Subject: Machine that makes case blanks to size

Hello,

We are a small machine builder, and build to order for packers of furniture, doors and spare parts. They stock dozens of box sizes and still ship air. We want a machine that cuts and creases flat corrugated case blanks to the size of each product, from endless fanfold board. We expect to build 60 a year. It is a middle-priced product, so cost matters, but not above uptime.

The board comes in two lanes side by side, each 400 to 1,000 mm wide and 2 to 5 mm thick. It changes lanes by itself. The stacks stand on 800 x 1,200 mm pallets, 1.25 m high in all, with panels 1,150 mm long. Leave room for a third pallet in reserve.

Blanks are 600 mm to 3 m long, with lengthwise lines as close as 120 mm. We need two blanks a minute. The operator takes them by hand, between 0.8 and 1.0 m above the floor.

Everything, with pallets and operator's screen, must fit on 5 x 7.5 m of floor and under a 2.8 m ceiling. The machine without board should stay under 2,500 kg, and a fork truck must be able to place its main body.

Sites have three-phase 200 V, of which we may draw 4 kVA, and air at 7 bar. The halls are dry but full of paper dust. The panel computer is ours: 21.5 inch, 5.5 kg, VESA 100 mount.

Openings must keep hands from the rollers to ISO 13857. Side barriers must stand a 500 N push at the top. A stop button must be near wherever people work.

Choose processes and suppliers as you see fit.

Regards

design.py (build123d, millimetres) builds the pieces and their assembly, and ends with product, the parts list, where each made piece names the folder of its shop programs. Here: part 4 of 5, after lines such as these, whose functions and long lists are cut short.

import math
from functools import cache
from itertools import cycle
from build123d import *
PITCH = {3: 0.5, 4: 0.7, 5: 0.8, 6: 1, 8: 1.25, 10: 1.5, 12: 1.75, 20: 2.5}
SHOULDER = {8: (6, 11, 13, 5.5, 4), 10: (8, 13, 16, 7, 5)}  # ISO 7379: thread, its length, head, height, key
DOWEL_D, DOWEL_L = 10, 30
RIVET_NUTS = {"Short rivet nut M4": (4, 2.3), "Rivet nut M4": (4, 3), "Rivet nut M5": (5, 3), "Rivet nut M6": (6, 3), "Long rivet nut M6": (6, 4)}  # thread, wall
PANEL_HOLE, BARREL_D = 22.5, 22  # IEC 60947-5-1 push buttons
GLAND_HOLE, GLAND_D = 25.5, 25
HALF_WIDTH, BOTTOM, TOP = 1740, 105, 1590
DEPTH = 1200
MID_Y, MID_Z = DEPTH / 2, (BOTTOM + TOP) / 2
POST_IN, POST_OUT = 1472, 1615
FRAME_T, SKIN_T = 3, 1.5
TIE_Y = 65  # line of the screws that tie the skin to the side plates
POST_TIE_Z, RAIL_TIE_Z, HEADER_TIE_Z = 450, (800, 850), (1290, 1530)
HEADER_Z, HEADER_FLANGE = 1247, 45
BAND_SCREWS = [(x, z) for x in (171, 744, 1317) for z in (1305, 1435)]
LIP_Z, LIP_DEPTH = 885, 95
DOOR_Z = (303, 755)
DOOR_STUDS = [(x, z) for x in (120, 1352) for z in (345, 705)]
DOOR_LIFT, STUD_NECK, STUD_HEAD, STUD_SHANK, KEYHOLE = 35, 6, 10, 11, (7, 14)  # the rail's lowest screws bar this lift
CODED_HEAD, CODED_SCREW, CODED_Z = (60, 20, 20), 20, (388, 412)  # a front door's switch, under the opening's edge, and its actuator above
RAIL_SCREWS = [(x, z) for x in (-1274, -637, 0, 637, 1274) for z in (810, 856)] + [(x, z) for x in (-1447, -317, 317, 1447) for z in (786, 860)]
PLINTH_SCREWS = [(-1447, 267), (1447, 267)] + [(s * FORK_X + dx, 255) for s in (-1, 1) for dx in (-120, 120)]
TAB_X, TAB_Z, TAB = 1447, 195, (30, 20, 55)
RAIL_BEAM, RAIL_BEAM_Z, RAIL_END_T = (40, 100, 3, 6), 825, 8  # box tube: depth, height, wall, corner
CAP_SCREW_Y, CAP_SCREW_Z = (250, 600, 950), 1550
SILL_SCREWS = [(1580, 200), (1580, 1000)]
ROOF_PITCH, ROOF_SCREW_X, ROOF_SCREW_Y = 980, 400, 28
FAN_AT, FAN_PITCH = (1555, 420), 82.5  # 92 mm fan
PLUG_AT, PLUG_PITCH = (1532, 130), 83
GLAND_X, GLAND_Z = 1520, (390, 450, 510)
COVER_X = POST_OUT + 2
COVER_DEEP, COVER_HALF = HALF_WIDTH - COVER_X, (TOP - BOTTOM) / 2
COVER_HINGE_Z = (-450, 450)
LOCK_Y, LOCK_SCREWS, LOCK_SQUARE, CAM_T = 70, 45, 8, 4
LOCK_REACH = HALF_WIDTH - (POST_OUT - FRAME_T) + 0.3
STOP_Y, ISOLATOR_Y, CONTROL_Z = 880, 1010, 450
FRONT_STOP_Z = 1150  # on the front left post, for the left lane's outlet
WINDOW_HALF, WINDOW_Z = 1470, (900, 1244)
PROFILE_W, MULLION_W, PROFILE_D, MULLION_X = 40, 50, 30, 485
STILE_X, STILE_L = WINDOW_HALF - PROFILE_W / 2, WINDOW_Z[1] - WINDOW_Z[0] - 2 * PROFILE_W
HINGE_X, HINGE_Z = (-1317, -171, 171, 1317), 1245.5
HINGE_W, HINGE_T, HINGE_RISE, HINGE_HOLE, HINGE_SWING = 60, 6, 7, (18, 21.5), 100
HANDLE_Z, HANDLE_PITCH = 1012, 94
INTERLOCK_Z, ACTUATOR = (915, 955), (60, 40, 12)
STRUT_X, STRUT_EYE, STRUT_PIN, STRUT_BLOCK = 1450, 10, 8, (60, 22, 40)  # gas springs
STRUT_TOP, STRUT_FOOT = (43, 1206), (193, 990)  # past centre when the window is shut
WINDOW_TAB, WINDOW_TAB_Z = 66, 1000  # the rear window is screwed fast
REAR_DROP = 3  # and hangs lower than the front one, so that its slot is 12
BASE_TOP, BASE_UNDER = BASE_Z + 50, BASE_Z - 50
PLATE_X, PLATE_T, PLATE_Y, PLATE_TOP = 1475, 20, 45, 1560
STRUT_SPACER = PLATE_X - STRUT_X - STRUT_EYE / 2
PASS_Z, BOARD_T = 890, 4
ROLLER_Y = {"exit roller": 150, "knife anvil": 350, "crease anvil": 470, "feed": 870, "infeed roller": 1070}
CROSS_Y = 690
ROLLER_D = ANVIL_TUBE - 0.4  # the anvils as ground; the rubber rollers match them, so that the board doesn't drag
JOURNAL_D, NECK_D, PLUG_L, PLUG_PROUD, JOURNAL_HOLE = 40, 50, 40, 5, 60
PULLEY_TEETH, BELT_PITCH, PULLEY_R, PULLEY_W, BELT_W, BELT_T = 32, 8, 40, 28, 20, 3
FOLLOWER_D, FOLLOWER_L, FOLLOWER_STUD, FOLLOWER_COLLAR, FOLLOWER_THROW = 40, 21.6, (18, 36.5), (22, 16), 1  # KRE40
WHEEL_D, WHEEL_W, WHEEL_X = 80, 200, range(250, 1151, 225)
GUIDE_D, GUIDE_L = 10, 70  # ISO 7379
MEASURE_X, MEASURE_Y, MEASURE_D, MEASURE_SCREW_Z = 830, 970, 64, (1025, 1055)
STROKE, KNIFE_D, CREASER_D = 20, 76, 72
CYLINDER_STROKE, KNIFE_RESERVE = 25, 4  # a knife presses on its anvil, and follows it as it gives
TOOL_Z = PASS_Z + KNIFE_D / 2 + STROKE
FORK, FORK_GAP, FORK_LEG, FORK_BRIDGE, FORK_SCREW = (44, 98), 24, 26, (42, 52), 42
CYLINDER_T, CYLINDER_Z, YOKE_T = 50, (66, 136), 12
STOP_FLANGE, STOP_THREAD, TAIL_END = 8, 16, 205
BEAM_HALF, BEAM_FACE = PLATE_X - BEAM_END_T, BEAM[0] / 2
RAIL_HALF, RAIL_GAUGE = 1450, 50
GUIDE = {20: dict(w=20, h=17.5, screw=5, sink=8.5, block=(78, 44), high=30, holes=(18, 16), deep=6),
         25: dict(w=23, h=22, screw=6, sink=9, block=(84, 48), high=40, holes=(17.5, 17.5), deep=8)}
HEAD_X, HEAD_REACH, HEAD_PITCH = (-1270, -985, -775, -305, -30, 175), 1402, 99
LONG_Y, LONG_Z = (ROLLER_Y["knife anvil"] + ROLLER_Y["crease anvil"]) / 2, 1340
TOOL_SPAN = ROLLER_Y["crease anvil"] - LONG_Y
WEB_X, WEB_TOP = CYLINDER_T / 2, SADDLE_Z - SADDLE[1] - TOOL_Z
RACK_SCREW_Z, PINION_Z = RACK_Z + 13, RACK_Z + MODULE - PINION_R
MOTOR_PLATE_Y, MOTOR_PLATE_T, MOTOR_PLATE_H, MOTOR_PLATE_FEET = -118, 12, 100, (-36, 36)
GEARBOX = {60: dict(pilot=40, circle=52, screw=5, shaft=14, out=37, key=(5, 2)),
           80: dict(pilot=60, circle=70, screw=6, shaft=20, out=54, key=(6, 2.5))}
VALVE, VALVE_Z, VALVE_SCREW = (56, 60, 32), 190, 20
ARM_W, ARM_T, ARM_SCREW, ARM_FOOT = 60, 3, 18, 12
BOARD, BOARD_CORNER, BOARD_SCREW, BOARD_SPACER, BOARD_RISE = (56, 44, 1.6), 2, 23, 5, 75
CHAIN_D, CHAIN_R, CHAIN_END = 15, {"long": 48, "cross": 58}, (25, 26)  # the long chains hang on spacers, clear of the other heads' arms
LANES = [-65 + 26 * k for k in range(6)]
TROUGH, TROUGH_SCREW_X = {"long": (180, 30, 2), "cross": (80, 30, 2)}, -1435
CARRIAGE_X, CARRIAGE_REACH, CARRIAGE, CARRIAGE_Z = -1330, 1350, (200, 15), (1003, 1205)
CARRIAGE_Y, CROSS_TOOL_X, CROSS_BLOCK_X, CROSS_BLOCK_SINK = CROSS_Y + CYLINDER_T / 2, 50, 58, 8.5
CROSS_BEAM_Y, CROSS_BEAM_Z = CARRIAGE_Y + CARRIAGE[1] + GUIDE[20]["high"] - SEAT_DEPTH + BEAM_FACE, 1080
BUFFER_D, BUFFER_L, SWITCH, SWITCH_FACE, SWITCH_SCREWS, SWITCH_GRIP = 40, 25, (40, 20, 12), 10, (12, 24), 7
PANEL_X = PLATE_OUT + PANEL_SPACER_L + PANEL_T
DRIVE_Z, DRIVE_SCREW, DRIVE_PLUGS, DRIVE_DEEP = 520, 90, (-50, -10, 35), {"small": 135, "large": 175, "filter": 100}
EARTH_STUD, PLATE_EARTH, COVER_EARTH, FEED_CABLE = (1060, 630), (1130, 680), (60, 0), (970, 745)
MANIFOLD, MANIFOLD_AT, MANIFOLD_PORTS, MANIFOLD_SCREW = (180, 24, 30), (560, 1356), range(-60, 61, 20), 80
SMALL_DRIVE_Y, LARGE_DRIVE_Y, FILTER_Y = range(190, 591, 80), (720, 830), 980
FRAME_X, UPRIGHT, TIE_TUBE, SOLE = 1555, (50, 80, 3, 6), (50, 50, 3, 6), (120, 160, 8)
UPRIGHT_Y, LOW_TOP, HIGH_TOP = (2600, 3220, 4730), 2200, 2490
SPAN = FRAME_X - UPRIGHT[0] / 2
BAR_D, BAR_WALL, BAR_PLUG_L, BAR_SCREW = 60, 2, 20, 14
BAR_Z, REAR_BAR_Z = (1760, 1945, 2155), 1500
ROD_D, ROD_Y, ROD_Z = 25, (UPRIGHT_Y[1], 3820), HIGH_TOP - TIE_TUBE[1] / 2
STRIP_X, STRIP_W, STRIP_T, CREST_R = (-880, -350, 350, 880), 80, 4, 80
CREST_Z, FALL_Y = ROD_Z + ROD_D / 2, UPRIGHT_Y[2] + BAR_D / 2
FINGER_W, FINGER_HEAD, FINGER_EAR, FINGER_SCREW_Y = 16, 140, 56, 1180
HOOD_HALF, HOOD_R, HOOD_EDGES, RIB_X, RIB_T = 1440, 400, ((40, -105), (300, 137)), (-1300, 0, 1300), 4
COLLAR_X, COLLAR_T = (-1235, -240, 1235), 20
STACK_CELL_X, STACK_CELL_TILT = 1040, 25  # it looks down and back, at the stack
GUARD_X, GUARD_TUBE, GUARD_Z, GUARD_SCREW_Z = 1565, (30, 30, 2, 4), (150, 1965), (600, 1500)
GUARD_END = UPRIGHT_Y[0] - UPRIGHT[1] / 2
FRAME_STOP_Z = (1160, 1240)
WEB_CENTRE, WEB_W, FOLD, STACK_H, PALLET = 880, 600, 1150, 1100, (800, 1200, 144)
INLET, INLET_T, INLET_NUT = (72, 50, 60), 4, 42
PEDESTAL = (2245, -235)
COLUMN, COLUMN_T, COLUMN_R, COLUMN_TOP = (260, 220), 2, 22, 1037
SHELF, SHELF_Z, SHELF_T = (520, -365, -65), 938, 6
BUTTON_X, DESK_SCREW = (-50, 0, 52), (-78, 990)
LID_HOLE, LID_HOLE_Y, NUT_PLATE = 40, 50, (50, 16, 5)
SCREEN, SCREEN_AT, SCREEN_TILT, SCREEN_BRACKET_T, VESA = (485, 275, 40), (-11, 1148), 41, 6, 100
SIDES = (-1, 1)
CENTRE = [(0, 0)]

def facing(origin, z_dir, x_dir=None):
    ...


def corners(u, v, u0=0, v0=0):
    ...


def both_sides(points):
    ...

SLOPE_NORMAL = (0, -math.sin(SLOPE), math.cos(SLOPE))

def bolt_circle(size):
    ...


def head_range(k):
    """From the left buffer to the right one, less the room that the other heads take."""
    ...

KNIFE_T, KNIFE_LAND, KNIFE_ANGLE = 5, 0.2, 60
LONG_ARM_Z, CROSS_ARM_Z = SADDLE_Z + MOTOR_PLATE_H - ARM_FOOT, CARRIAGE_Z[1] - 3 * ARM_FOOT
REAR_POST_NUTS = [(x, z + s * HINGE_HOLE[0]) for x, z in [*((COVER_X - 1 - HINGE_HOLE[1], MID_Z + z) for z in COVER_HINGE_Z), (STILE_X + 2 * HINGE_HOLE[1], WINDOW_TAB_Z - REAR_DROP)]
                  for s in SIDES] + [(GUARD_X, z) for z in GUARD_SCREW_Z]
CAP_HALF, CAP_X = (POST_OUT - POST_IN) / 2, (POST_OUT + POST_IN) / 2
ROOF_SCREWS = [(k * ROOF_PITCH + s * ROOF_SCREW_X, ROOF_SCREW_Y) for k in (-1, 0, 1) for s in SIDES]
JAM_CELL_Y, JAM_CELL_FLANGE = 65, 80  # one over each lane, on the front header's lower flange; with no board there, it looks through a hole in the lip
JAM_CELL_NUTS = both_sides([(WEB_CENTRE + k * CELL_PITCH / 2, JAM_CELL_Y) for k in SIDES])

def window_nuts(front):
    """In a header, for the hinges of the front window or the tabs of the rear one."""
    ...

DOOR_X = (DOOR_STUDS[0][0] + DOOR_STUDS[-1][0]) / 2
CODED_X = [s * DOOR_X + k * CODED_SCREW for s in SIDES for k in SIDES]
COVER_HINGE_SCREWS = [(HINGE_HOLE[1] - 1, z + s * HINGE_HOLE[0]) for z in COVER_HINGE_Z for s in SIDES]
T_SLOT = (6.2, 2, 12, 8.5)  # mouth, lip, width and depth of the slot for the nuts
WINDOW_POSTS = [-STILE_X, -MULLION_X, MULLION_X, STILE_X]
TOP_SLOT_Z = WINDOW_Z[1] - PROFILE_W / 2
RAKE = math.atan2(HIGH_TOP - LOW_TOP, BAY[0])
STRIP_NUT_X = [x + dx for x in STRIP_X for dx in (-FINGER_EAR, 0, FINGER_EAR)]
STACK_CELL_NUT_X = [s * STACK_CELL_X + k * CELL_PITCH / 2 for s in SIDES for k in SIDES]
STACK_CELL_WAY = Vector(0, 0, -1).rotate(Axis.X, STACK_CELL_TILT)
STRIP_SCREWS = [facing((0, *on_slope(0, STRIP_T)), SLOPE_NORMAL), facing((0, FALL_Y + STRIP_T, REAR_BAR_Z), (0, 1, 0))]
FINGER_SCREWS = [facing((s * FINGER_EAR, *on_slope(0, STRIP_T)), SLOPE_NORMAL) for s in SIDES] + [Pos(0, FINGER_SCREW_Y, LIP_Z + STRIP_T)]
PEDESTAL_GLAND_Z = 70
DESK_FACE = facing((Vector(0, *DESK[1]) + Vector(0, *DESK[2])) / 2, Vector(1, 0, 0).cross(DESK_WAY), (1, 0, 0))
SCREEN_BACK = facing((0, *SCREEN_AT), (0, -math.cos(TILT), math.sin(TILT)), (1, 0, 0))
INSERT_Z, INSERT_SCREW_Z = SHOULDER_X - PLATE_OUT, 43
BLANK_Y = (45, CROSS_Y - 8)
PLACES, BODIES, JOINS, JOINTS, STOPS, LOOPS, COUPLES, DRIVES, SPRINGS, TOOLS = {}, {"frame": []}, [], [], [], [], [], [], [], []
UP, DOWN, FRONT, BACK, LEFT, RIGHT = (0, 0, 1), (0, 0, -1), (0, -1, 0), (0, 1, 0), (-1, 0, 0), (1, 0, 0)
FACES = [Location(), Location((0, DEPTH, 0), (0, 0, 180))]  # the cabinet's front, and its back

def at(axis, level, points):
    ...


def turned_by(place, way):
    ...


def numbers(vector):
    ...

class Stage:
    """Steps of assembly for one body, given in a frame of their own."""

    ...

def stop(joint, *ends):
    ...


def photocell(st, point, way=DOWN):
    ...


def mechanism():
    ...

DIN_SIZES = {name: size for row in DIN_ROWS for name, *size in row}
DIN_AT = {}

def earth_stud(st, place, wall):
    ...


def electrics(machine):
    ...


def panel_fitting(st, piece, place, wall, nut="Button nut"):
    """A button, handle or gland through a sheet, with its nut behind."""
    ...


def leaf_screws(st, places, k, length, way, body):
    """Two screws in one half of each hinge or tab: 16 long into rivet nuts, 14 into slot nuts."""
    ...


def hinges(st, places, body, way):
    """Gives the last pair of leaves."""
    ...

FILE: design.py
def window_frame(st, stile_nut, stile_z, top_x):
    """Rails, stiles, mullions and panes, with a slot nut in each stile and some in the top rail."""
    (z0, z1), y = WINDOW_Z, PROFILE_D / 2
    mid = (z0 + z1) / 2
    st.fit("Window rail", Location((0, y, z0 + PROFILE_W / 2), (-90, 0, 0)))
    st.fit("Window stile", [Pos(s * STILE_X, y, mid) for s in SIDES], UP)
    st.fit("Window mullion", [Pos(s * MULLION_X, y, mid) for s in SIDES], UP)
    st.screws("Sunk screw M6x55", [(x, y, z0) for x in WINDOW_POSTS], DOWN)
    bay = (STILE_X - PROFILE_W / 2 + MULLION_X + MULLION_W / 2) / 2
    st.fit("Window pane", [Pos(x, y, mid) for x in (-bay, 0, bay)], UP, 300)
    st.fit(stile_nut, [facing((s * STILE_X, 0, stile_z), FRONT, UP) for s in SIDES], UP, 280)
    top = st.fit("Window rail", Location((0, y, TOP_SLOT_Z), (90, 0, 0)), UP)
    st.screws("Sunk screw M6x55", [(x, y, z1) for x in WINDOW_POSTS], UP)
    st.fit("Slot nut", [facing((x, 0, TOP_SLOT_Z), FRONT, RIGHT) for x in top_x], RIGHT, 2900)
    return top


def gas_spring(st, s):
    """It carries half of the open window's 33 N m, and presses the shut one home; its gas is not drawn."""
    name, way, (long, t, _) = ("left" if s < 0 else "right") + " gas spring", (s, 0, 0), STRUT_BLOCK
    face, top, foot = s * (STRUT_X - STRUT_EYE / 2), Vector(s * STRUT_X, *STRUT_TOP), Vector(s * STRUT_X, *STRUT_FOOT)
    x = face - s * long / 2
    st.fit("Slot nut", facing((x, PROFILE_D, TOP_SLOT_Z), BACK, RIGHT), way, 100)
    st.fit("Strut block", Pos(x, PROFILE_D, TOP_SLOT_Z), BACK)
    st.screws("Cap screw M6x30", [(x + k * HINGE_HOLE[0], PROFILE_D + t, TOP_SLOT_Z) for k in SIDES], BACK)
    st.step([st.put("Gas spring", facing(top, foot - top, RIGHT), name), st.put("Gas spring rod", facing(foot, top - foot, RIGHT), f"{name} rod")], way, 50)
    st.fit("Strut pin", facing((face, *STRUT_TOP), way), way, 40)
    st.joint(name, "hinge", top, RIGHT)
    st.joint(f"{name} rod", "slide", top, (foot - top).normalized(), name)
    LOOPS.append({"between": [f"{name} rod", "frame"], "at": numbers(foot), "axis": RIGHT})


def window(machine, interlock):
    st = Stage(body="window")
    top = window_frame(st, "Handle nut", HANDLE_Z, HINGE_X)
    st.fit("Handle", [facing((s * STILE_X, 0, HANDLE_Z), FRONT, UP) for s in SIDES], FRONT)
    st.screws("Black screw M6x14", [(s * STILE_X, -HINGE_T, HANDLE_Z + k * HANDLE_PITCH / 2) for s in SIDES for k in SIDES], FRONT)
    machine.joint("window", "hinge", (0, -HINGE_RISE, HINGE_Z), LEFT, range=[0, HINGE_SWING])
    joint = JOINTS[-1]
    seats = [facing((s * (WINDOW_HALF - ACTUATOR[0] / 2), PROFILE_D, WINDOW_Z[0] + PROFILE_W / 2), BACK, RIGHT) for s in SIDES]
    for s, seat in zip(SIDES, seats):
        gas_spring(st, s)
        st.fit("Slot nut", seat, (s, 0, 0), 100)
    actuators = st.fit("Interlock actuator", seats, BACK)
    st.screws("Black screw M6x14", [(seat * Pos(k * HINGE_HOLE[0], 0, HINGE_T)).position for seat in seats for k in SIDES], BACK)
    machine.take("window", st, FRONT, 260)
    pair = joint["holds_by"] = hinges(machine, [facing((x, 0, HINGE_Z), FRONT, RIGHT) for x in HINGE_X], "window", FRONT)
    for s in SIDES:
        seat = facing((s * PLATE_X, *STRUT_FOOT), (-s, 0, 0))
        machine.fit("Strut spacer", seat, UP, 60)
        machine.fit("Strut post", seat, path=[[-s * 60, 0, 0], [0, 0, 650]])
    stop("window", (0, (actuators[0], interlock)), (HINGE_SWING, (top, pair[0])))


def rear_window(machine):
    """The front window's frame, screwed fast and hung lower: it leaves a slot of 12, 130 before the nips (ISO 13857)."""
    frame = FACES[1] * Pos(0, 0, -REAR_DROP)
    st, posts = Stage(frame), (-MULLION_X, MULLION_X)
    window_frame(st, "Slot nut", WINDOW_TAB_Z, posts)
    slot_z, edges = WINDOW_Z[0] + PROFILE_W / 2, [(s * (WEB_CENTRE + k * (WEB_W / 2 + 1)), s * k) for s in SIDES for k in SIDES]
    st.fit("Slot nut", [facing((x + out * INLET_NUT, 0, slot_z), FRONT, RIGHT) for x, out in edges], RIGHT, 2900)
    machine.take("rear window", st, path=[[0, 50, 0], [0, 0, 1700]])
    st = Stage(frame)
    st.steps = machine.steps
    tabs = [facing((x, 0, HINGE_Z), FRONT, RIGHT) for x in posts] + [facing((s * (STILE_X + HINGE_HOLE[1]), 0, WINDOW_TAB_Z), FRONT, (0, 0, -s)) for s in SIDES]
    st.fit("Window tab", tabs, FRONT, 30)
    leaf_screws(st, tabs, 1, 16, FRONT, "frame")
    leaf_screws(st, tabs, -1, 14, FRONT, "frame")
    machine.fit("Inlet guide", [Location((x, DEPTH, slot_z - REAR_DROP), (0, 90 - 90 * out, 0)) for x, out in edges], BACK, 60)
    machine.screws("Button screw M6x12", [(x + out * INLET_NUT + k * HINGE_HOLE[0], DEPTH + INLET_T, slot_z - REAR_DROP) for x, out in edges for k in SIDES], BACK)


def end_cover(machine, s):
    side = "left" if s < 0 else "right"
    name, lock = f"{side} cover", f"{side} lock"
    st = Stage(Location((s * COVER_X, 0, MID_Z), (0, 90 - 90 * s, 0)), name)
    pan = st.fit(f"{side.title()} cover pan", Pos())
    st.fit("Front cheek", Pos(), FRONT, join=(pan, "weld"))
    cheek = st.fit("Hinge cheek", Pos(0, DEPTH - FRAME_T, 0), BACK, join=(pan, "weld"))
    st.rivet_nuts("Rivet nut M6", cheek, at("Y", DEPTH, COVER_HINGE_SCREWS), BACK)
    earth_stud(st, facing(at("Y", DEPTH - FRAME_T, [COVER_EARTH])[0], FRONT), FRAME_T)
    face = facing((COVER_DEEP, LOCK_Y, 0), RIGHT, FRONT)
    pair = st.unit("Lock body", "Lock spindle", face, lock, RIGHT, 150)
    st.screws("Button screw M4x6", [(COVER_DEEP - SKIN_T, LOCK_Y, k * LOCK_SCREWS) for k in SIDES], LEFT)
    cam = st.fit("Lock cam", face * Pos(0, 0, -LOCK_REACH), LEFT, 20, lock)
    st.screws("Button screw M5x12", [(COVER_DEEP - LOCK_REACH - CAM_T, LOCK_Y, 0)], LEFT, lock)
    panel_fitting(st, "Stop button", facing((COVER_DEEP, STOP_Y, s * CONTROL_Z), RIGHT, BACK), SKIN_T)
    if s > 0:
        panel_fitting(st, "Isolator handle", facing((COVER_DEEP, ISOLATOR_Y, CONTROL_Z), RIGHT, BACK), SKIN_T, "Isolator switch")
    machine.take(name, st, path=[[0, 25, 0], [s * 200, 0, 0]])
    hinge_x = s * (COVER_X - 1)
    leaves = hinges(machine, [facing((hinge_x, DEPTH, MID_Z + z), BACK, (0, 0, -s)) for z in COVER_HINGE_Z], name, BACK)
    machine.joint(name, "hinge", (hinge_x, DEPTH + HINGE_RISE, MID_Z), (0, 0, s), range=[0, HINGE_SWING], holds_by=leaves, after={lock: 90})
    st.joint(lock, "hinge", (COVER_DEEP, LOCK_Y, 0), RIGHT, range=[0, 90], holds_by=pair)
    stop(name, (HINGE_SWING, (cheek, leaves[0])))
    stop(lock, (0, pair), (90, pair))

def skin(machine):
    for face, end in zip(FACES, ("Front", "Rear")):
        st = Stage(face)
        st.steps = machine.steps
        for s in SIDES:
            side = "left" if (s < 0) == (end == "Front") else "right"
            unit = Stage(face)
            upright_name = unit.fit(f"{end} {side} post", Pos(s * POST_IN, 0, 0))
            if end == "Rear":
                unit.rivet_nuts("Rivet nut M6", upright_name, [(s * x, 0, z) for x, z in REAR_POST_NUTS], FRONT)
                for z in GLAND_Z if side == "right" else GLAND_Z[:1]:
                    panel_fitting(unit, "Gland", facing((s * GLAND_X, 0, z), FRONT), FRAME_T, "Gland nut")
                st.take(f"rear {side} post", unit, FRONT, 120)
            elif side == "left":
                panel_fitting(unit, "Stop button", facing((s * CAP_X, 0, FRONT_STOP_Z), FRONT), FRAME_T)
                st.take("front left post", unit, FRONT, 120)
            else:
                st.step([upright_name], FRONT, 120)
            st.screws("Cap screw M8x20", [(s * POST_IN, TIE_Y, POST_TIE_Z)], (-s, 0, 0))
        rail = Stage(face * Pos(0, 0, RAIL_BEAM_Z))
        tube = rail.fit("Rail beam", Pos(0, FRAME_T + RAIL_BEAM[0] / 2, 0))
        for s in SIDES:
            rail.fit("Rail beam end", Pos(s * (POST_IN - RAIL_END_T / 2), 0, 0), (s, 0, 0), join=(tube, "weld"))
        rail.rivet_nuts("Rivet nut M6", tube, [(x, FRAME_T, z - RAIL_BEAM_Z) for x, z in RAIL_SCREWS], FRONT)
        st.take(f"{end.lower()} rail", rail, FRONT, 120)
        for s in SIDES:
            st.screws("Cap screw M8x25", [(s * (POST_IN - RAIL_END_T), TIE_Y, z) for z in RAIL_TIE_Z], (-s, 0, 0))
        top = st.fit(f"{end} header", Pos(), FRONT, 120)
        st.rivet_nuts("Rivet nut M5", top, at("Z", TOP, ROOF_SCREWS), UP)
        st.rivet_nuts("Rivet nut M6", top, at("Y", 0, window_nuts(end == "Front")), FRONT)
        if end == "Front":
            st.rivet_nuts("Rivet nut M5", top, at("Y", 0, both_sides(BAND_SCREWS)), FRONT)
            st.rivet_nuts("Rivet nut M4", top, at("Z", HEADER_Z, JAM_CELL_NUTS), DOWN)
        for s in SIDES:
            st.screws("Cap screw M8x20", [(s * (POST_IN - FRAME_T), TIE_Y, z) for z in HEADER_TIE_Z], (-s, 0, 0))
        sheet = st.fit(f"{end} apron", Pos(), FRONT, 120)
        barring = [(x, z) for x, z in RAIL_SCREWS if z < DOOR_Z[1] + DOOR_LIFT]  # a door lifts off only once these are out
        st.screws("Button screw M6x16", at("Y", 0, [p for p in RAIL_SCREWS if p not in barring] + PLINTH_SCREWS + both_sides([(TAB_X, TAB_Z)])), FRONT)
        if end == "Rear":
            st.rivet_nuts("Rivet nut M4", sheet, [(x, DEPTH - FINGER_SCREW_Y, LIP_Z) for x in STRIP_X], UP)
        else:
            st.fit("Door switch", [Pos(s * DOOR_X, FRAME_T, CODED_Z[0]) for s in SIDES], BACK, 40)
            st.screws("Sunk screw M4x12", at("Y", 0, [(x, CODED_Z[0]) for x in CODED_X]), FRONT)
        for s in SIDES:
            door = Stage(face)
            leaf = door.fit(f"{end} lower door", Pos(s * DOOR_X, 0, DOOR_Z[0]))
            if end == "Front":
                door.fit("Door actuator", Pos(s * DOOR_X, 0, CODED_Z[1]), BACK, 40)
                door.screws("Button screw M4x8", [(s * DOOR_X + k * CODED_SCREW, -SKIN_T, CODED_Z[1]) for k in SIDES], FRONT)
            studs = door.fit("Door stud", [facing((s * x, 0, z), BACK) for x, z in DOOR_STUDS], FRONT, 20, join=(leaf, "press"))
            JOINS.extend([stud, sheet, "rests"] for stud in studs)
            st.take(leaf.lower(), door, path=[[0, 0, DOOR_LIFT], [40 * v for v in st.way(FRONT)]])
        st.screws("Button screw M6x16", at("Y", 0, barring), FRONT)
    st = machine
    for s in SIDES:
        st.fit("Sill", Location((s * POST_OUT, MID_Y, BASE_TOP), (0, 0, 90 - 90 * s)), (s, 0, 0), 120)
        st.screws("Button screw M6x16", [(s * x, y, BASE_TOP + FRAME_T) for x, y in SILL_SCREWS], UP)
        place = Location((s * CAP_X, MID_Y, TOP), (0, 0, 90 - 90 * s))
        if s < 0:
            st.fit("Left post cap", place, UP)
        else:
            cap = Stage()
            cap.fit("Right post cap", place)
            cap.fit("Fan", Pos(*FAN_AT, TOP - FRAME_T - 25), DOWN)
            bolts = corners(FAN_PITCH / 2, FAN_PITCH / 2, *FAN_AT)
            cap.screws("Button screw M4x35", at("Z", TOP, bolts), UP)
            cap.fit("Nut M4", [facing(p, DOWN) for p in at("Z", TOP - FRAME_T - 25, bolts)], DOWN, 20)
            cap.fit("Plug hood", Pos(*PLUG_AT, TOP), UP)
            cap.screws("Button screw M4x8", [(PLUG_AT[0] + k * PLUG_PITCH / 2, PLUG_AT[1], TOP - FRAME_T) for k in SIDES], DOWN)
            st.take("right cap", cap, UP, 100)
        st.screws("Cap screw M6x16", [(s * POST_IN, y, CAP_SCREW_Z) for y in CAP_SCREW_Y], (-s, 0, 0))
    interlocks = st.fit("Interlock", [Pos(s * (POST_IN - 12), 0, 0) for s in SIDES], FRONT, 100)
    for s in SIDES:
        st.screws("Cap screw M5x40", [(s * (POST_IN - 24), TIE_Y, z) for z in INTERLOCK_Z], (-s, 0, 0))
        photocell(st, (s * WEB_CENTRE, JAM_CELL_Y, HEADER_Z))
    st.fit("Upper panel", [Location((0, -SKIN_T / 2, 0), (0, 0, turn)) for turn in (0, 180)], FRONT, 30)
    st.screws("Black screw M5x12", at("Y", -SKIN_T, both_sides(BAND_SCREWS)), FRONT)
    window(st, interlocks[0])
    st.fit("Roof sheet", [Pos(k * ROOF_PITCH, MID_Y, TOP) for k in (-1, 0, 1)], UP)
    st.screws("Button screw M5x12", [(f * Pos(x, y, TOP + SKIN_T)).position for f in FACES for x, y in ROOF_SCREWS], UP)
    for s in SIDES:
        end_cover(st, s)


def bar_with_plugs(piece, plug, place, frame):
    st = Stage(frame)
    tube = st.fit(piece, place)
    for s in SIDES:
        st.fit(plug, facing((s * SPAN, 0, 0), (s, 0, 0), BACK), (s, 0, 0), 40, join=(tube, "weld"))
    return st, tube


def guide_frame(machine):
    (y0, y1, y2), half = UPRIGHT_Y, UPRIGHT[1] / 2
    for s in SIDES:
        st = Stage(Pos(s * FRAME_X, 0, 0))
        stand = lambda y: Location((0, y, 0), (0, 0, 90 - 90 * s))
        front = st.fit("Front upright", stand(y0))
        rake = st.fit("Raking rail", Location((0, (y0 + y1) / 2, (LOW_TOP + HIGH_TOP) / 2 - 4 - TIE_TUBE[1] / 2 / math.cos(RAKE)), (math.degrees(RAKE), 0, 0)), BACK, join=(front, "weld"))
        tie = st.fit("Low tie", Pos(0, y0 + half, 200), BACK, join=(front, "weld"))
        middle = st.fit("Middle upright", stand(y1), BACK, join=(rake, tie, "weld"))
        top = st.fit("Top rail", Location((0, y1 + half, ROD_Z), (0, 90 - 90 * s, 0)), BACK, join=(middle, "weld"))
        rear = st.fit("Rear upright", stand(y2), BACK, join=(top, "weld"))
        st.fit("Sole plate", [Pos(0, y, 0) for y in UPRIGHT_Y], DOWN, join=([front, middle, rear], "weld"))
        st.fit("Upright cap", [Pos(0, y, z) for y, z in zip(UPRIGHT_Y, (LOW_TOP, HIGH_TOP, HIGH_TOP))], UP, 30, join=([front, middle, rear], "press"))
        st.rivet_nuts("Rivet nut M6", front, [(s * (GUARD_X - FRAME_X), y0 - half, z) for z in GUARD_SCREW_Z], FRONT)
        st.rivet_nuts("Rivet nut M5", middle, [(s * UPRIGHT[0] / 2, y1, z) for z in FRAME_STOP_Z], (s, 0, 0))
        st.fit("Stop station", facing((s * UPRIGHT[0] / 2, y1, sum(FRAME_STOP_Z) / 2), (s, 0, 0), BACK), (s, 0, 0))
        st.screws("Button screw M5x12", [(s * (UPRIGHT[0] / 2 + 3), y1, z) for z in FRAME_STOP_Z], (s, 0, 0))
        machine.take(f"frame side {1 + (s > 0)}", st, (s, 0, 0))
    for z in BAR_Z[::2]:
        st, tube = bar_with_plugs("Hood bar", "Bar plug", Pos(), Pos(0, y0, z))
        ribs = st.fit("Hood rib", [Pos(x, 0, 0) for x in RIB_X], BACK, join=(tube, "weld"))
        st.fit("Hood", Pos(), BACK, join=(*ribs, "weld"))
        if z == BAR_Z[0]:
            machine.take("lower hood", st, FRONT, 450)
    hood = st
    st, tube = bar_with_plugs("Strip bar", "Bar plug", facing((0, 0, 0), SLOPE_NORMAL, RIGHT), Pos(0, y0, BAR_Z[1]))
    st.rivet_nuts("Short rivet nut M4", tube, [Vector(x, 0, 0) + Vector(SLOPE_NORMAL) * BAR_D / 2 for x in STRIP_NUT_X], SLOPE_NORMAL)
    st.fit("Edge collar", [Pos(x, 0, 0) for x in COLLAR_X], RIGHT, 2900)
    st.screws("Set screw M8x12", [(x, 0, -BAR_D / 2 - 12) for x in COLLAR_X], DOWN)
    machine.take("strip bar", st, FRONT)
    st, tube = bar_with_plugs("Rear bar", "Bar plug", facing((0, 0, 0), BACK, RIGHT), Pos(0, y2, REAR_BAR_Z))
    st.rivet_nuts("Short rivet nut M4", tube, [(x, BAR_D / 2, 0) for x in STRIP_X], BACK)
    seat = STACK_CELL_WAY * BAR_D / 2
    st.rivet_nuts("Short rivet nut M4", tube, [seat + (x, 0, 0) for x in STACK_CELL_NUT_X], STACK_CELL_WAY)
    for s in SIDES:
        photocell(st, seat + (s * STACK_CELL_X, 0, 0), STACK_CELL_WAY)
    machine.take("rear bar", st, BACK)
    for y in ROD_Y:
        machine.take(f"rod at {y}", bar_with_plugs("Guide rod", "Rod plug", Pos(), Pos(0, y, ROD_Z))[0], UP)
    st = machine
    lift_out = [[0, 0, 150], [0, 60, 0], [0, 0, 1700]]
    st.fit("Lead-in finger", [Pos(x, 0, 0) for x in STRIP_X], path=lift_out)
    st.fit("Sunk screw M4x12", [Pos(x, 0, 0) * FINGER_SCREWS[-1] for x in STRIP_X], path=lift_out)
    st.fit("Guide strip", [Pos(x, 0, 0) for x in STRIP_X], UP, 1200)
    for place in STRIP_SCREWS + FINGER_SCREWS[:-1]:
        st.screws("Sunk screw M4x12", [place.position + Vector(x, 0, 0) for x in STRIP_X], turned_by(place, UP))
    st.take("upper hood", hood, UP, 500)
    for s in SIDES:
        bolts = [(y + k * BAR_SCREW, z) for y, z in [*((y0, z) for z in BAR_Z), (y2, REAR_BAR_Z)] for k in SIDES] + [(y, ROD_Z) for y in ROD_Y]
        st.screws("Cap screw M8x16", at("X", s * (SPAN + UPRIGHT[2]), bolts), (s, 0, 0), travel=UPRIGHT[0] + 20)
    rear_window(st)
    w, mid = GUARD_TUBE[1], (DEPTH + GUARD_END) / 2
    for s in SIDES:
        guard = Stage(Pos(s * GUARD_X, 0, 0))
        stiles = guard.fit("Guard stile", [Pos(0, DEPTH + w / 2, 0), Location((0, GUARD_END - w / 2, 0), (0, 0, 180))])
        rails = guard.fit("Guard rail", [Pos(0, mid, z) for z in (GUARD_Z[0] + w / 2, GUARD_Z[1] - w / 2)], (s, 0, 0), join=(*stiles, "weld"))
        guard.fit("Guard mesh", facing((s * w / 2, mid, sum(GUARD_Z) / 2), (s, 0, 0), BACK), (s, 0, 0), join=(*stiles, *rails, "weld"))
        st.take(f"guard {1 + (s > 0)}", guard, UP, 2500)
        st.screws("Cap screw M6x12", [(s * GUARD_X, DEPTH + GUARD_TUBE[2], z) for z in GUARD_SCREW_Z], BACK, travel=w + 15)
        st.screws("Cap screw M6x12", [(s * GUARD_X, GUARD_END - GUARD_TUBE[2], z) for z in GUARD_SCREW_Z], FRONT, travel=w + 15)


def pedestal(machine):
    st = Stage(Pos(*PEDESTAL, 0))
    sole = st.fit("Pedestal base", Pos())
    front = st.fit("Column front", Pos(), UP, join=(sole, "weld"))
    for s in SIDES:
        st.fit("Nut plate", facing((s * (COLUMN[0] / 2 - COLUMN_T), *DESK_SCREW), (-s, 0, 0), UP), (-s, 0, 0), 20, join=(front, "weld"))
    back = st.fit("Column back", Rot(0, 0, 180), BACK, join=(sole, front, "weld"))
    st.fit("Shelf", Pos(0, 0, SHELF_Z), FRONT, join=(front, "weld"))
    lid = st.fit("Column lid", Pos(0, 0, COLUMN_TOP), UP, join=(front, back, "weld"))
    st.fit("Screen bracket", Pos(), UP, join=(lid, "weld"))
    st.fit("Grommet", facing((0, COLUMN[1] / 2, PEDESTAL_GLAND_Z), BACK), BACK, 20, join=(back, "snap"))
    st.fit("Lid grommet", Pos(0, LID_HOLE_Y, COLUMN_TOP + FRAME_T), UP, 20, join=(lid, "snap"))
    desk = Stage(st.frame)
    face = desk.fit("Button desk", Pos())
    for s in SIDES:
        desk.fit("Desk cheek", Pos(s * (COLUMN[0] + SKIN_T) / 2, 0, 0), (s, 0, 0), 20, join=(face, "weld"))
    for piece, x in zip(("Stop button", "Push button", "Push button"), BUTTON_X):
        panel_fitting(desk, piece, DESK_FACE * Pos(x, 0, 0), SKIN_T)
    st.take("button desk", desk, FRONT, 300)
    for s in SIDES:
        st.screws("Black screw M5x12", [(s * (COLUMN[0] / 2 + SKIN_T), *DESK_SCREW)], (s, 0, 0))
    st.fit("Touch screen", SCREEN_BACK, turned_by(SCREEN_BACK, UP))
    st.screws("Button screw M4x12", [(SCREEN_BACK * Pos(u, v, -SCREEN_BRACKET_T)).position for u, v in corners(VESA / 2, VESA / 2)], turned_by(SCREEN_BACK, DOWN))
    machine.take("pedestal", st, RIGHT)


def board_stock(st):
    rows = [(-WEB_CENTRE, FALL_Y + STRIP_T + FOLD / 2), (WEB_CENTRE, FALL_Y + STRIP_T + FOLD / 2), (0, sum(UPRIGHT_Y[1:]) / 2)]
    pallets = st.fit("Pallet", [Pos(x, y, 0) for x, y in rows], BACK, 2400)
    st.fit("Spare stack", Pos(*rows[2], PALLET[2]), LEFT, 2200, join=(pallets[2], "rests"))
    webs = st.step([st.put(piece, Pos(s * WEB_CENTRE, 0, 0)) for s, piece in zip(SIDES, ("Threaded stack", "Parked stack"))], in_place="threaded")
    JOINS.extend([web, pallet, "rests"] for web, pallet in zip(webs, pallets))
    st.fit("Blank", Pos(-WEB_CENTRE, 0, PASS_Z), FRONT, 750, "blank")
    st.joint("blank", "slide", (-WEB_CENTRE, ROLLER_Y["exit roller"], PASS_Z), FRONT, range=[0, BLANK_Y[1] - ROLLER_Y["exit roller"]], loose=True)


def assemble():
    machine = mechanism()
    electrics(machine)
    skin(machine)
    guide_frame(machine)
    pedestal(machine)
    board_stock(machine)
    return machine.steps


def copies(piece, shape):
    return [place * shape for place in PLACES[piece]]


# ======== The pieces
WHITE, BLUE, GREY, DARK = "#d4d4d4 paint", "#2b3a7c paint", "#b2b2b2 paint", "#5a5c60 paint"
S235, DC01, GALVANISED, ALUMINIUM, PROFILE, FREE_CUTTING = "mild steel S235", "steel DC01", "galvanised steel DX51D", "aluminium 6061-T6", "aluminium 6063-T6", "free-cutting steel 11SMnPb30"
MADE = [
    (S235, DARK, ["Base beam", "End beam", "Leg", "Foot plate", "Plinth tab", "Seat bar", "Fork channel", "Left side plate", "Right side plate", "Cut bar", "Cut bar end", "Rail beam", "Rail beam end"]),
    (S235, GREY, ["Long beam", "Cross beam", "Beam end", "Nip lug", "Front upright", "Middle upright", "Rear upright", "Sole plate", "Raking rail", "Top rail", "Low tie",
                  "Hood bar", "Strip bar", "Rear bar", "Guide rod", "Bar plug", "Rod plug", "Hood rib", "Guard stile", "Guard rail"]),
    (S235, "zinc steel", ["Ledge", "Lock cam", "Window tab"]),
    (S235, "steel", ["Roller core", "Pressure shell", "Pinch shell", "Shell hub"]),
    ("structural steel S355", "steel", ["Drive journal", "Idle journal"]),
    (S235, BLUE, ["Pedestal base", "Shelf", "Nut plate", "Screen bracket"]),
    ("steel C45", "steel", ["Anvil tube", "Wheel pin"]),
    ("steel C45", "blackened steel", ["Pinion"]),
    ("hardened shaft steel", "steel", ["Pressure axle", "Pinch axle"]),
    ("wear steel 450 HB", "steel", ["Cut strip"]),
    ("tool steel O1", "steel", ["Knife", "Creaser"]),
    (FREE_CUTTING, "zinc steel", ["Motor spacer", "Panel spacer", "Axle spacer", "Wheel spacer", "Spring sleeve", "Depth stop", "Knife stop"]),
    ("spring steel", "blackened steel", ["Pressure spring", "Lift spring"]),
    ("rubber CR", "black rubber", ["Roller cover"]),
    ("TPU", "#3a3a3a plastic", ["Pressure wheel"]),
    (ALUMINIUM, "aluminium", ["Feed motor plate", "Drive bracket", "Idler bracket", "Pressure shoe", "Nip shoe", "Carriage plate", "Clamp base", "Clamp cap", "Edge collar",
                              "Fork", "Saddle", "Head web", "Head motor plate", "Hold foot", "Strut block"]),
    (PROFILE, "aluminium", ["Window rail", "Window stile", "Window mullion", "Long trough", "Cross trough"]),
    ("aluminium 5052-H32", "white paint", ["Guide strip"]),
    (DC01, WHITE, ["Front left post", "Front right post", "Rear left post", "Rear right post", "Left post cap", "Right post cap", "Sill", "Front header", "Rear header",
                   "Front apron", "Rear apron", "Roof sheet"]),
    (DC01, BLUE, ["Upper panel", "Front lower door", "Rear lower door", "Left cover pan", "Right cover pan", "Front cheek", "Hinge cheek", "Column front", "Column back", "Column lid", "Button desk", "Desk cheek"]),
    ("structural steel S355", WHITE, ["Lead-in finger"]),
    (DC01, GREY, ["Hood"]),
    (GALVANISED, "zinc steel", ["Scrap tray", "Bed plate", "Drive panel", "Control panel", "Air panel", "Long chain arm", "Cross chain arm"]),
    ("stainless steel 304", "stainless steel", ["Inlet guide"]),
    ("PC", "dark grey clear", ["Window pane"]),
    ("FR4", "green", ["Head board"]),
    (S235, GREY, ["Backing beam", "Backing lug"]),
]


def thread(d, start, end, male=False, pitch=None):
    return {"male": male, "d": d, "pitch": pitch or PITCH[d], "from": list(start), "to": list(end)}


def tapped(points, d, z0, z1):
    return [thread(d, (x, y, z0), (x, y, z1)) for x, y in points]


def bought(name, finish, grams, threads=None, **more):
    return {"bought": name, "finish": finish, "grams": grams, **({"threads": threads} if threads else {}), **more}


def bought_pieces():
    black, steel = "black plastic", "steel"
    barrel = [thread(BARREL_D, (0, 0, 0), (0, 0, -16), True, 1.5)]
    coded = [thread(4, (s * CODED_SCREW, 0, 0), (s * CODED_SCREW, 12, 0)) for s in SIDES]
    pulley_screw = lambda bore: [thread(6, (0, bore / 2, 0), (0, PULLEY_R - 3.5, 0))]
    pieces = {
        "Thin nut M20": {"bought": "ISO4035 M20"}, "Thin nut M8": {"bought": "ISO4035 M8"}, **{f"Nut M{d}": {"bought": f"ISO4032 M{d}"} for d in (4, 5, 6, 12)},
        "Washer M8": {"bought": "ISO7089 M8"}, "Washer M12": {"bought": "ISO7089 M12"}, "Dowel": {"bought": f"ISO2338 {DOWEL_D}x{DOWEL_L}"}, "Pin clip": {"bought": "DIN6799 8"},
        "Wheel bearing outer ring": bought("sealed flanged ball bearing F6000, 10 x 26 x 8", steel, 16), "Wheel bearing inner ring": bought("sealed flanged ball bearing F6000, 10 x 26 x 8", steel, 6),
        "Wheel shim": bought("shim washer 10 x 14 x 1", steel, 0.6),
        "Shell bearing outer ring": {"bought": "BEARING 6005"}, "Shell bearing inner ring": {"bought": "BEARING 6005"},
        **{piece: bought(f"shoulder screw ISO 7379 {d} x {length:g}", "blackened steel", grams, [thread(SHOULDER[d][0], (0, 0, 0), (0, 0, -SHOULDER[d][1]), True)])
           for piece, d, length, grams in (("Shoulder screw", GUIDE_D, GUIDE_L, 55), ("Strut pin", STRUT_PIN, STRUT_EYE, 11), ("Strut post", STRUT_PIN, STRUT_SPACER + STRUT_EYE, 19))},
        **{piece: bought(f"blind rivet nut M{d}, small head, for a wall of {wall:.0f}", "zinc steel", {4: 1.1, 5: 1.6, 6: 3.2}[d], tapped(CENTRE, d, -wall - 1, -wall - d - 1.5), material=S235, set=True)
           for piece, (d, wall) in RIVET_NUTS.items()},
        "Gas spring": bought("gas spring 8/18, stroke 100, 345 long, 250 N", "black paint", 140), "Gas spring rod": bought("gas spring 8/18, stroke 100, 345 long, 250 N", "chrome", 85),
        "Strut spacer": bought("steel spacer 14 x 8.2 x 20", "zinc steel", 16),
        "Hold pad": bought("self-adhesive rubber pad 60 x 20 x 20", "black rubber", 29, material="rubber"),
        "Levelling foot": bought("levelling foot M20, 120 base with rubber pad", "zinc steel", 1400, [thread(20, (0, 0, 50), (0, 0, 200), True)]),
        "Flange bearing": bought("sealed flange bearing UCFL208", DARK, 1250),
        "Flange bearing insert": bought("sealed flange bearing UCFL208", steel, 350, [thread(8, (0, JOURNAL_D / 2, INSERT_SCREW_Z), (0, 26.5, INSERT_SCREW_Z))]),
        "Follower stud": bought("sealed eccentric cam follower KRE40", steel, 140, [thread(FOLLOWER_STUD[0], (0, 0, -FOLLOWER_COLLAR[1]), (0, 0, -FOLLOWER_STUD[1]), True, 1.5)]),
        "Follower roller": bought("sealed eccentric cam follower KRE40", steel, 120),
        "Follower nut": bought("hexagon nut M18 x 1.5", "zinc steel", 45, [thread(FOLLOWER_STUD[0], (0, 0, 0), (0, 0, 15), pitch=1.5)]),
        "Key": bought("parallel key DIN 6885 A 12 x 8 x 80", steel, 58),
        "Roller pulley": bought("timing pulley HTD 8M, 32 teeth, 20 wide, bore 40", "blackened steel", 800, pulley_screw(JOURNAL_D)),
        "Motor pulley": bought("timing pulley HTD 8M, 32 teeth, 20 wide, bore 20", "blackened steel", 1000, pulley_screw(GEARBOX[80]["shaft"])),
        "Idler hub": bought("idler pulley HTD 8M, 32 teeth, on sealed bearings", steel, 130), "Idler wheel": bought("idler pulley HTD 8M, 32 teeth, on sealed bearings", "aluminium", 400),
        "Cross belt": bought("open steel-cord timing belt HTD 8M, 20 wide, 6496 long", "black rubber", 850, material="rubber"),
        "Rack": bought("rack, module 1.5, 20 x 20, steel C45", "blackened steel", 8300),
        "Valve block": bought("two 5/2 solenoid valves on a manifold, 24 V 1 W each", "aluminium", 180),
        "Chain end": bought("drag chain 25 x 26, polyamide: end link", black, 15),
        "Board spacer": bought("nylon spacer 6 x 3.2 x 5", "white plastic", 0.2, material="PA6"),
        "Buffer": bought(f"rubber buffer {BUFFER_D} x {BUFFER_L}, 70 Shore A, M8 stud", "black rubber", 60, [thread(8, (0, 0, 0), (0, 0, -16), True)]),
        "Head bumper": {"bought": "FOOT 10x3"},
        "Overtravel switch": bought("flat inductive switch 40 x 20 x 12, 8 mm on any metal, 24 V", black, 30),
        "Photocell": bought("diffuse photocell, 2 degree beam, 24 V 30 mA", black, 20),
        "Measuring arm": bought("measuring wheel with encoder on a spring arm, 24 V", "aluminium", 420), "Measuring wheel": bought("measuring wheel with encoder on a spring arm, 24 V", "black rubber", 70),
        "Hinge fixed leaf": bought("torque hinge 60 x 60, 4 N m, stop at 100 degrees", "black paint", 90), "Hinge moving leaf": bought("torque hinge 60 x 60, 4 N m, stop at 100 degrees", "black paint", 80),
        "Slot nut": bought("double slot nut M6, 36 centres", "zinc steel", 20, tapped([(s * HINGE_HOLE[0], 0) for s in SIDES], 6, -T_SLOT[1], 0.3 - T_SLOT[3])),
        "Handle nut": bought("double slot nut M6, 94 centres", "zinc steel", 45, tapped([(s * HANDLE_PITCH / 2, 0) for s in SIDES], 6, -T_SLOT[1], 0.3 - T_SLOT[3])),
        "Handle": bought("bow handle, 94 centres", black, 45),
        "Interlock": bought("contactless safety switch with holding magnet, 24 V", "yellow plastic", 150),
        "Interlock actuator": bought("coded actuator with steel armature, 60 x 40 x 12", "yellow plastic", 120),
        "Door switch": bought("contactless coded safety switch 60 x 20 x 20, M4 inserts, 24 V", "yellow plastic", 50, coded),
        "Door actuator": bought("coded actuator 60 x 20 x 20, M4 inserts", "yellow plastic", 35, coded),
        "Lock body": bought("quarter-turn lock with detent and escutcheon, long spindle", "black paint", 130, tapped([(0, s * LOCK_SCREWS) for s in SIDES], 4, 0, 6)),
        "Lock spindle": bought("quarter-turn lock with detent and escutcheon, long spindle", "zinc steel", 125, tapped(CENTRE, 5, 0.3 - LOCK_REACH - CAM_T, 12 - LOCK_REACH)),
        "Door stud": bought("self-clinching keyhole stud 6 x 10", BLUE, 3, material=S235),
        "Stop button": bought("emergency stop button 22 mm, two NC contacts", "red plastic", 60, barrel), "Push button": bought("lit push button 22 mm, 24 V", "#9fe0b0 plastic", 40, barrel),
        "Button nut": bought("ring nut M22 x 1.5", black, 3, [thread(BARREL_D, (0, 0, 0), (0, 0, 6), pitch=1.5)]),
        "Isolator handle": bought("door isolator 3-pole 32 A: handle", "red plastic", 70, barrel),
        "Isolator switch": bought("door isolator 3-pole 32 A: switch", "grey plastic", 190, [thread(BARREL_D, (0, 0, 0), (0, 0, 16), pitch=1.5)]),
        "Gland": bought("cable gland M25 x 1.5", "grey plastic", 20, [thread(GLAND_D, (0, 0, 0), (0, 0, -12), True, 1.5)]),
        "Gland nut": bought("lock nut M25 x 1.5", "grey plastic", 4, [thread(GLAND_D, (0, 0, 0), (0, 0, 6), pitch=1.5)]),
        "Grommet": bought("cable grommet 25", "black rubber", 4, material="rubber"),
        "Lid grommet": bought("cable grommet 40", "black rubber", 7, material="rubber"),
        "Plug hood": bought("heavy-duty connector, 10 poles, housing with side-entry hood", "#8a8a8a paint", 300, tapped([(s * PLUG_PITCH / 2, 0) for s in SIDES], 4, 0, 5)),
        "Fan": bought("fan 92 x 25, 24 V 3 W", black, 100),
        "Head servo drive": bought("servo drive 200 V 200 W, 1.6 A, 5.8 A peak, safe torque off", "#303338 plastic", 800),
        "Main servo drive": bought("servo drive 200 V 1 kW, 7.6 A, 17 A peak, safe torque off", "#303338 plastic", 1600),
        "Line filter": bought("three-phase line filter 250 V 30 A", "zinc steel", 1400),
        "Trunking": bought("slotted wiring duct 50 x 60", "grey plastic", 450), "DIN rail": bought("top-hat rail 35 x 7.5", "zinc steel", 165),
        "Main breaker": bought("circuit breaker 3-pole 20 A", "white plastic", 350), "Control breaker": bought("circuit breaker 1-pole 10 A", "white plastic", 120),
        "Contactor": bought("safety contactor 3-pole 25 A, coil 24 V 5 W", "grey plastic", 520), "Power supply": bought("power supply 200 V to 24 V 10 A", "aluminium", 900),
        "Terminal strip": bought("terminal strip, 24 ways with earth terminals", "grey plastic", 300), "Motion controller": bought("motion controller, 8 axes, EtherCAT, 24 V 20 W", "#303338 plastic", 550),
        "IO station": bought("I/O station 24 V, 48 inputs, 24 outputs, 2 counters", "grey plastic", 500), "Safety relay": bought("safety relay, two channels, instant contacts and others delayed by 0.5 s, 24 V 3 W", "yellow plastic", 200),
        "Air unit": bought("air unit G3/8: lockable valve, filter regulator, 24 V dump valve, pressure switch, second regulator", "grey paint", 1700),
        "Air manifold": bought("air manifold, seven outlets for 6 mm hose", "aluminium", 210),
        "Earth stud": bought("earth stud M6 with serrated flange and nut", "brass", 12, [thread(6, (0, 0, 0), (0, 0, -10), True)]),
        "Stop station": bought("emergency stop station, two NC contacts", "yellow plastic", 180),
        "Upright cap": bought("tube plug 80 x 50", "grey plastic", 25, material="HDPE"),
        "Guard mesh": bought("welded wire mesh 220 x 35 x 3", "#e4e4e4 paint", 4600, material=S235),
        "Touch screen": bought("panel computer 21.5 inch, 24 V 60 W, VESA 100", "#505050 plastic", 5500, tapped(corners(VESA / 2, VESA / 2), 4, 0, 10)),
        "Pallet": bought("pallet 800 x 1200", "pine", 22000, material="pine", prop=True),
        "Threaded stack": bought("fanfold corrugated board, 600 wide", "#96704a card", 100000, material="card", prop=True),
        "Parked stack": bought("fanfold corrugated board, 600 wide, second lane", "#96704a card", 100000, material="card", prop=True),
        "Spare stack": bought("fanfold corrugated board, 800 wide", "#96704a card", 135000, material="card", prop=True),
        "Blank": bought("corrugated case blank", "#96704a card", 200, material="card", prop=True),
    }
    for length in (496, 656, 1056):
        pieces[f"Belt {length}"] = bought(f"high-torque timing belt HTD {length}-8M-20", "black rubber", round(0.11 * length), material="rubber")
    for size, (rail, carriage) in {20: (6400, 300), 25: (9300, 510)}.items():
        g = GUIDE[size]
        pieces[f"Rail {size}"] = bought(f"profile rail HGR{size}, {2 * RAIL_HALF} long", steel, rail)
        pieces[f"Guide block {size}"] = bought(f"ball guide block HGH{size}CA", steel, carriage, tapped(corners(*g["holes"]), g["screw"], g["high"], g["high"] - g["deep"]))
    for bore, grams in {25: 700, 32: 800, 40: 1000}.items():
        name = f"guided air cylinder, bore {bore}, stroke {CYLINDER_STROKE}, with reed switches" + ", through rod" * (bore > 25)
        ends = tapped([(0, s * FORK_SCREW) for s in SIDES], 6, FORK_BRIDGE[1], FORK_BRIDGE[1] + YOKE_T - 0.5) + [thread(8, (0, 0, TAIL_END - 40), (0, 0, TAIL_END), True)] * (bore > 25)
        pieces[f"Cylinder {bore}"], pieces[f"Cylinder {bore} rod"] = bought(name, "aluminium", grams), bought(name, steel, 350, ends)
    for piece, size, name, grams in (("Head", 60, "200 W 0.64 N m, planetary gearbox 5:1", 1700), ("Cross", 80, "750 W 2.39 N m, planetary gearbox 5:1", 4400), ("Feed", 80, "1 kW 3.18 N m, planetary gearbox 20:1", 5600)):
        name = f"servo gearmotor 200 V {name}, absolute encoder"
        pieces[f"{piece} gearmotor"] = bought(name, "black paint", grams, tapped(bolt_circle(size), GEARBOX[size]["screw"], 0, -12))
        pieces[f"{piece} gearmotor shaft"] = bought(name, steel, 100 if size == 60 else 250)
    for piece in PLACES:
        kind, _, size = piece.partition(" screw ")
        if size:
            pieces[piece] = {"bought": {"Cap": "ISO4762", "Button": "ISO7380", "Black": "ISO7380", "Sunk": "ISO10642", "Hex": "ISO4017", "Set": "ISO4026"}[kind] + " " + size}
            pieces[piece]["finish"] = "zinc steel" if kind in ("Button", "Sunk") else "blackened steel"
    return pieces


def made_pieces():
    return {name: {"folder": name.lower().replace(" ", "_").replace("-", "_"), "material": material, "finish": finish} for material, finish, names in MADE for name in names}


def show():
    """One blank from the left lane: the heads are set, it is creased across, cut off and run out; then the heads go over to the right lane."""
    edges, scores = [s * (WEB_W + KNIFE_T + 1) / 2 for s in SIDES], [x + WEB_CENTRE for x in HEAD_X[1:3]]
    lines = [edges[0], *scores, edges[1]]
    heads = lambda places: {f"head {k + 1}": x - HEAD_X[k] for k, x in enumerate(places)}
    long_tools = {"head 1 knife": KNIFE_D, "head 2 creaser": CREASER_D, "head 3 creaser": CREASER_D, "head 4 knife": KNIFE_D}
    rollers = {"exit pressure roller": WHEEL_D, "feed pressure roller": WHEEL_D, "left nip roller": WHEEL_D, "left measuring wheel": MEASURE_D,
               "knife follower": FOLLOWER_D, "crease follower": FOLLOWER_D}
    over, out, rolled = 900, 500, lambda way, d: round(math.degrees(2 * way / d), 1)
    riding = {name: rolled(-out, d) for name, d in (rollers | {f"{tool} wheel": d for tool, d in long_tools.items()}).items()}
    return [{"move": move, "seconds": seconds} for seconds, move in (
        (0.9, heads([x - WEB_CENTRE for x in lines] + [200, 500]) | {"left nip": STROKE, "left clamp": -STROKE, "cross creaser": STROKE}),
        (0.7, {"cross": over, "cross creaser wheel": rolled(over, CREASER_D)}),
        (0.2, {"cross creaser": 0, "cross knife": STROKE}),
        (0.7, {"cross": 0, "cross knife wheel": rolled(-over, KNIFE_D)}),
        (0.2, {"cross knife": 0} | dict.fromkeys(long_tools, STROKE)),
        (1.0, {"feed": rolled(out, ROLLER_D), "blank": out} | riding),
        (0.2, {"left nip": 0, "left clamp": 0, "right nip": STROKE, "right clamp": -STROKE} | dict.fromkeys(long_tools, 0)),
        (2.7, heads([-200, 100] + [x + WEB_CENTRE for x in lines])))]


# ======== Cables and hoses
CABLES = []
POWER, MOTOR, SIGNAL, BUS, AIR, EARTH = "black rubber", "#d9742a plastic", "grey plastic", "#3f8f4a plastic", "#3b7fd0 plastic", "#a8c030 plastic"
RISERS = cycle(range(1676, 1725, 6))  # planes in front of the control panel in which the wiring runs
LEFT_RISER, SMALL_PLUG_X, LARGE_PLUG_X = -1680, PANEL_X + DRIVE_DEEP["small"] + 7, PANEL_X + DRIVE_DEEP["large"] + 7
IN_CHAIN = {"motor": (6, MOTOR, -5, -3), "encoder": (6, POWER, -5, 3), "signal": (6, SIGNAL, 6, -3), "air": (6, AIR, 6, 5)}  # d, sheath, place in the link


def cable(d, finish, *route, loop=(), loop_r=0):
    """route: the corners, each body's name before those that it carries; they are rounded to 3.5 diameters, those of a loop to loop_r."""
    body, stops = "frame", []
    for item in route:
        if isinstance(item, str):
            body = item
        elif not stops or (Vector(item) - stops[-1][1]).length > 0.1:
            stops.append((body, Vector(item)))
    legs = [b - a for (_, a), (_, b) in zip(stops, stops[1:])]
    marks = [(*stops[0], legs[0])]
    for k, ((body, p), a, b) in enumerate(zip(stops[1:], legs, legs[1:])):
        room = min(a.length * (0.49 if k else 0.95), b.length * (0.49 if k < len(legs) - 2 else 0.95))
        back = min((loop_r if tuple(p) in loop else 3.5 * d) * math.tan(math.radians(a.get_angle(b)) / 2), room)
        marks += [(body, p - a.normalized() * back, a), (body, p + b.normalized() * back, b)] if back > 0.5 else [(body, p, a)]
    marks.append((*stops[-1], legs[-1]))
    CABLES.append({"d": d, "finish": finish, "through": [[body, numbers(p), numbers(way.normalized())] for body, p, way in marks]})


def terminal(copy, row, shift=0, x=None):
    """The last two corners of a cable that ends in a module's upper (1) or lower (-1) row of terminals."""
    (y, z), (_, h, deep) = DIN_AT[copy], DIN_SIZES[copy.rpartition("-")[0]]
    z += row * (h / 2 - 8)
    return [(x or next(RISERS), y + shift, z), (PANEL_X + deep - 18, y + shift, z)]


def to_panel(y, z, *end):
    """From a place in the right housing out to the wiring plane, and to a terminal."""
    corner, last = terminal(*end)
    return [(corner[0], y, z), corner, last]


def link(d, finish, start, end):
    """From one module to another."""
    a, b = terminal(*start), terminal(*end)
    x = a[0][0]
    cable(d, finish, a[1], a[0], (x, *b[0][1:]), b[1])

def head_wiring(k):
    """A head's drag chain, what feeds it, and what runs from it; k counts the long heads, and is None for the cross head."""
    long = k is not None
    body, x = (f"head {k + 1}", HEAD_X[k]) if long else ("cross", CARRIAGE_X)
    anchor, reach = (sum(head_range(k)) / 2, (head_range(k)[1] - head_range(k)[0]) / 2) if long else (0, CARRIAGE_REACH)
    lane, face, board_z = (LONG_Y + LANES[k], LONG_Y + MOTOR_PLATE_Y, LONG_ARM_Z + BOARD_RISE) if long else (CROSS_BEAM_Y, CARRIAGE_Y, CROSS_ARM_Z + BOARD_RISE)
    low = (LONG_Z if long else CROSS_BEAM_Z) + BEAM_FACE + TROUGH["long"][2] + CHAIN_END[1] / 2
    r = CHAIN_R["long" if long else "cross"]
    high, turn, plugs = low + 2 * r, (anchor + x - reach) / 2 - 34 - r, face - ARM_T - BOARD_SPACER - BOARD[2] - 7

    def through_chain(d, finish, dy, dz, start, end):
        loop = [(turn, lane + dy, level + dz) for level in (low, high)]
        cable(d, finish, *start, loop[0], body, loop[1], *end, loop=loop, loop_r=r)

    through_chain(CHAIN_D, "black plastic", 0, 0, [(anchor - 22, lane, low)], [(x - 22, lane, high)])
    index = k if long else len(HEAD_X)
    valve = Vector(x + WEB_X, LONG_Y, TOOL_Z + VALVE_Z) if long else Vector(x, CARRIAGE_Y, TOOL_Z + VALVE_Z - 20)
    top = valve.Z + VALVE[1] / 2
    for kind, (d, finish, dy, dz) in IN_CHAIN.items():
        y, z, over = lane + dy, low + dz, high + dz
        if kind in ("motor", "encoder") and long:
            drive_y, drop, down, plug = SMALL_DRIVE_Y[k], SMALL_PLUG_X + dz, face - 60 - dz, face - 123 - 2 * dz
            through_chain(d, finish, dy, dz, [(drop, drive_y, DRIVE_Z + DRIVE_PLUGS[2] + 14), (drop, drive_y, 680), (drop, y, 950), (drop, y, z)],
                          [(x + 35, y, over), (x + 35, down, over), (x + 35, down, 1440 + dz), (x, plug, 1370 + dz), (x, plug, PINION_Z + 44)])
        elif kind == "signal":
            through_chain(d, finish, dy, dz, to_panel(y, z, "IO station-1", 1, 20 * index - 66)[::-1],
                          [(x + 45, y, over), (x + 45, plugs - 45, over), *[(x + 45, plugs - 45, board_z + 45)] * long, (x, plugs - 45, board_z + 15), (x, plugs, board_z + 15)])
        elif kind == "air":
            port = (MANIFOLD_AT[0] + MANIFOLD_PORTS[index], MANIFOLD_AT[1])
            down = [(x + 42, face - 22, 1215), (x + 15, face - 22, top + 22), (x + 15, LONG_Y, top + 22), (x + 15, LONG_Y, top)] if long else [(x + 42, face - 22, 1195), (x, face - 10, top + 15), (x, face - 10, top)]
            through_chain(d, finish, dy, dz, [(PANEL_X + MANIFOLD[2], *port), (1668, *port), (1668, y, z)], [(x + 42, y, over), (x + 42, face - 22, over), *down])
    cap = TOOL_Z + CYLINDER_Z[1]
    for s, valve_pin, reed_pin in zip(SIDES, (-8, 6), (-17, 16)):
        out = lambda pin, by, side: [body, (x + pin, plugs, board_z - 14), (x + pin, plugs - by, board_z - 14), (x + side, plugs - by, board_z - 50)]
        if long:
            y = LONG_Y + 8 * s
            cable(3, SIGNAL, *out(valve_pin, 19 + 4 * s, -36), (x - 36, plugs - 19 - 4 * s, top + 18 + 3 * s), (x + 1, face + 20, top + 18 + 3 * s), (x + 1, y, top + 18 + 3 * s), (x + 1, y, top))
            cable(3, SIGNAL, *out(reed_pin, 19 + 4 * s, -42), (x - 42, plugs - 19 - 4 * s, cap - 25 + 5 * s), (x - 42, LONG_Y + s * TOOL_SPAN, cap - 25 + 5 * s), (x - CYLINDER_T / 2, LONG_Y + s * TOOL_SPAN, cap - 25 + 5 * s))
        else:
            cable(3, SIGNAL, *out(valve_pin, 14, 8 * s), (x + 8 * s, face - 26, top + 20), (x + 8 * s, face - 26, top))
            cable(3, SIGNAL, *out(reed_pin, 50, s * CROSS_TOOL_X), (x + s * CROSS_TOOL_X, plugs - 50, cap - 30), (x + s * CROSS_TOOL_X, CROSS_Y - CYLINDER_T / 2, cap - 30))
        for n in (0, 1):  # to lower the tool, and to raise it
            if long:
                cable(4, AIR, body, (x + 17, LONG_Y + s * (16 + 8 * n), top - VALVE[1]), (x + 17, LONG_Y + s * (16 + 8 * n), cap))
            else:
                cable(4, AIR, body, (x + s * VALVE[0] / 2, face - 7, valve.Z - 8 + 16 * n), (x + s * (72 + 12 * n), face - 7, valve.Z - 8 + 16 * n), (x + s * (72 + 12 * n), face - 7, cap))
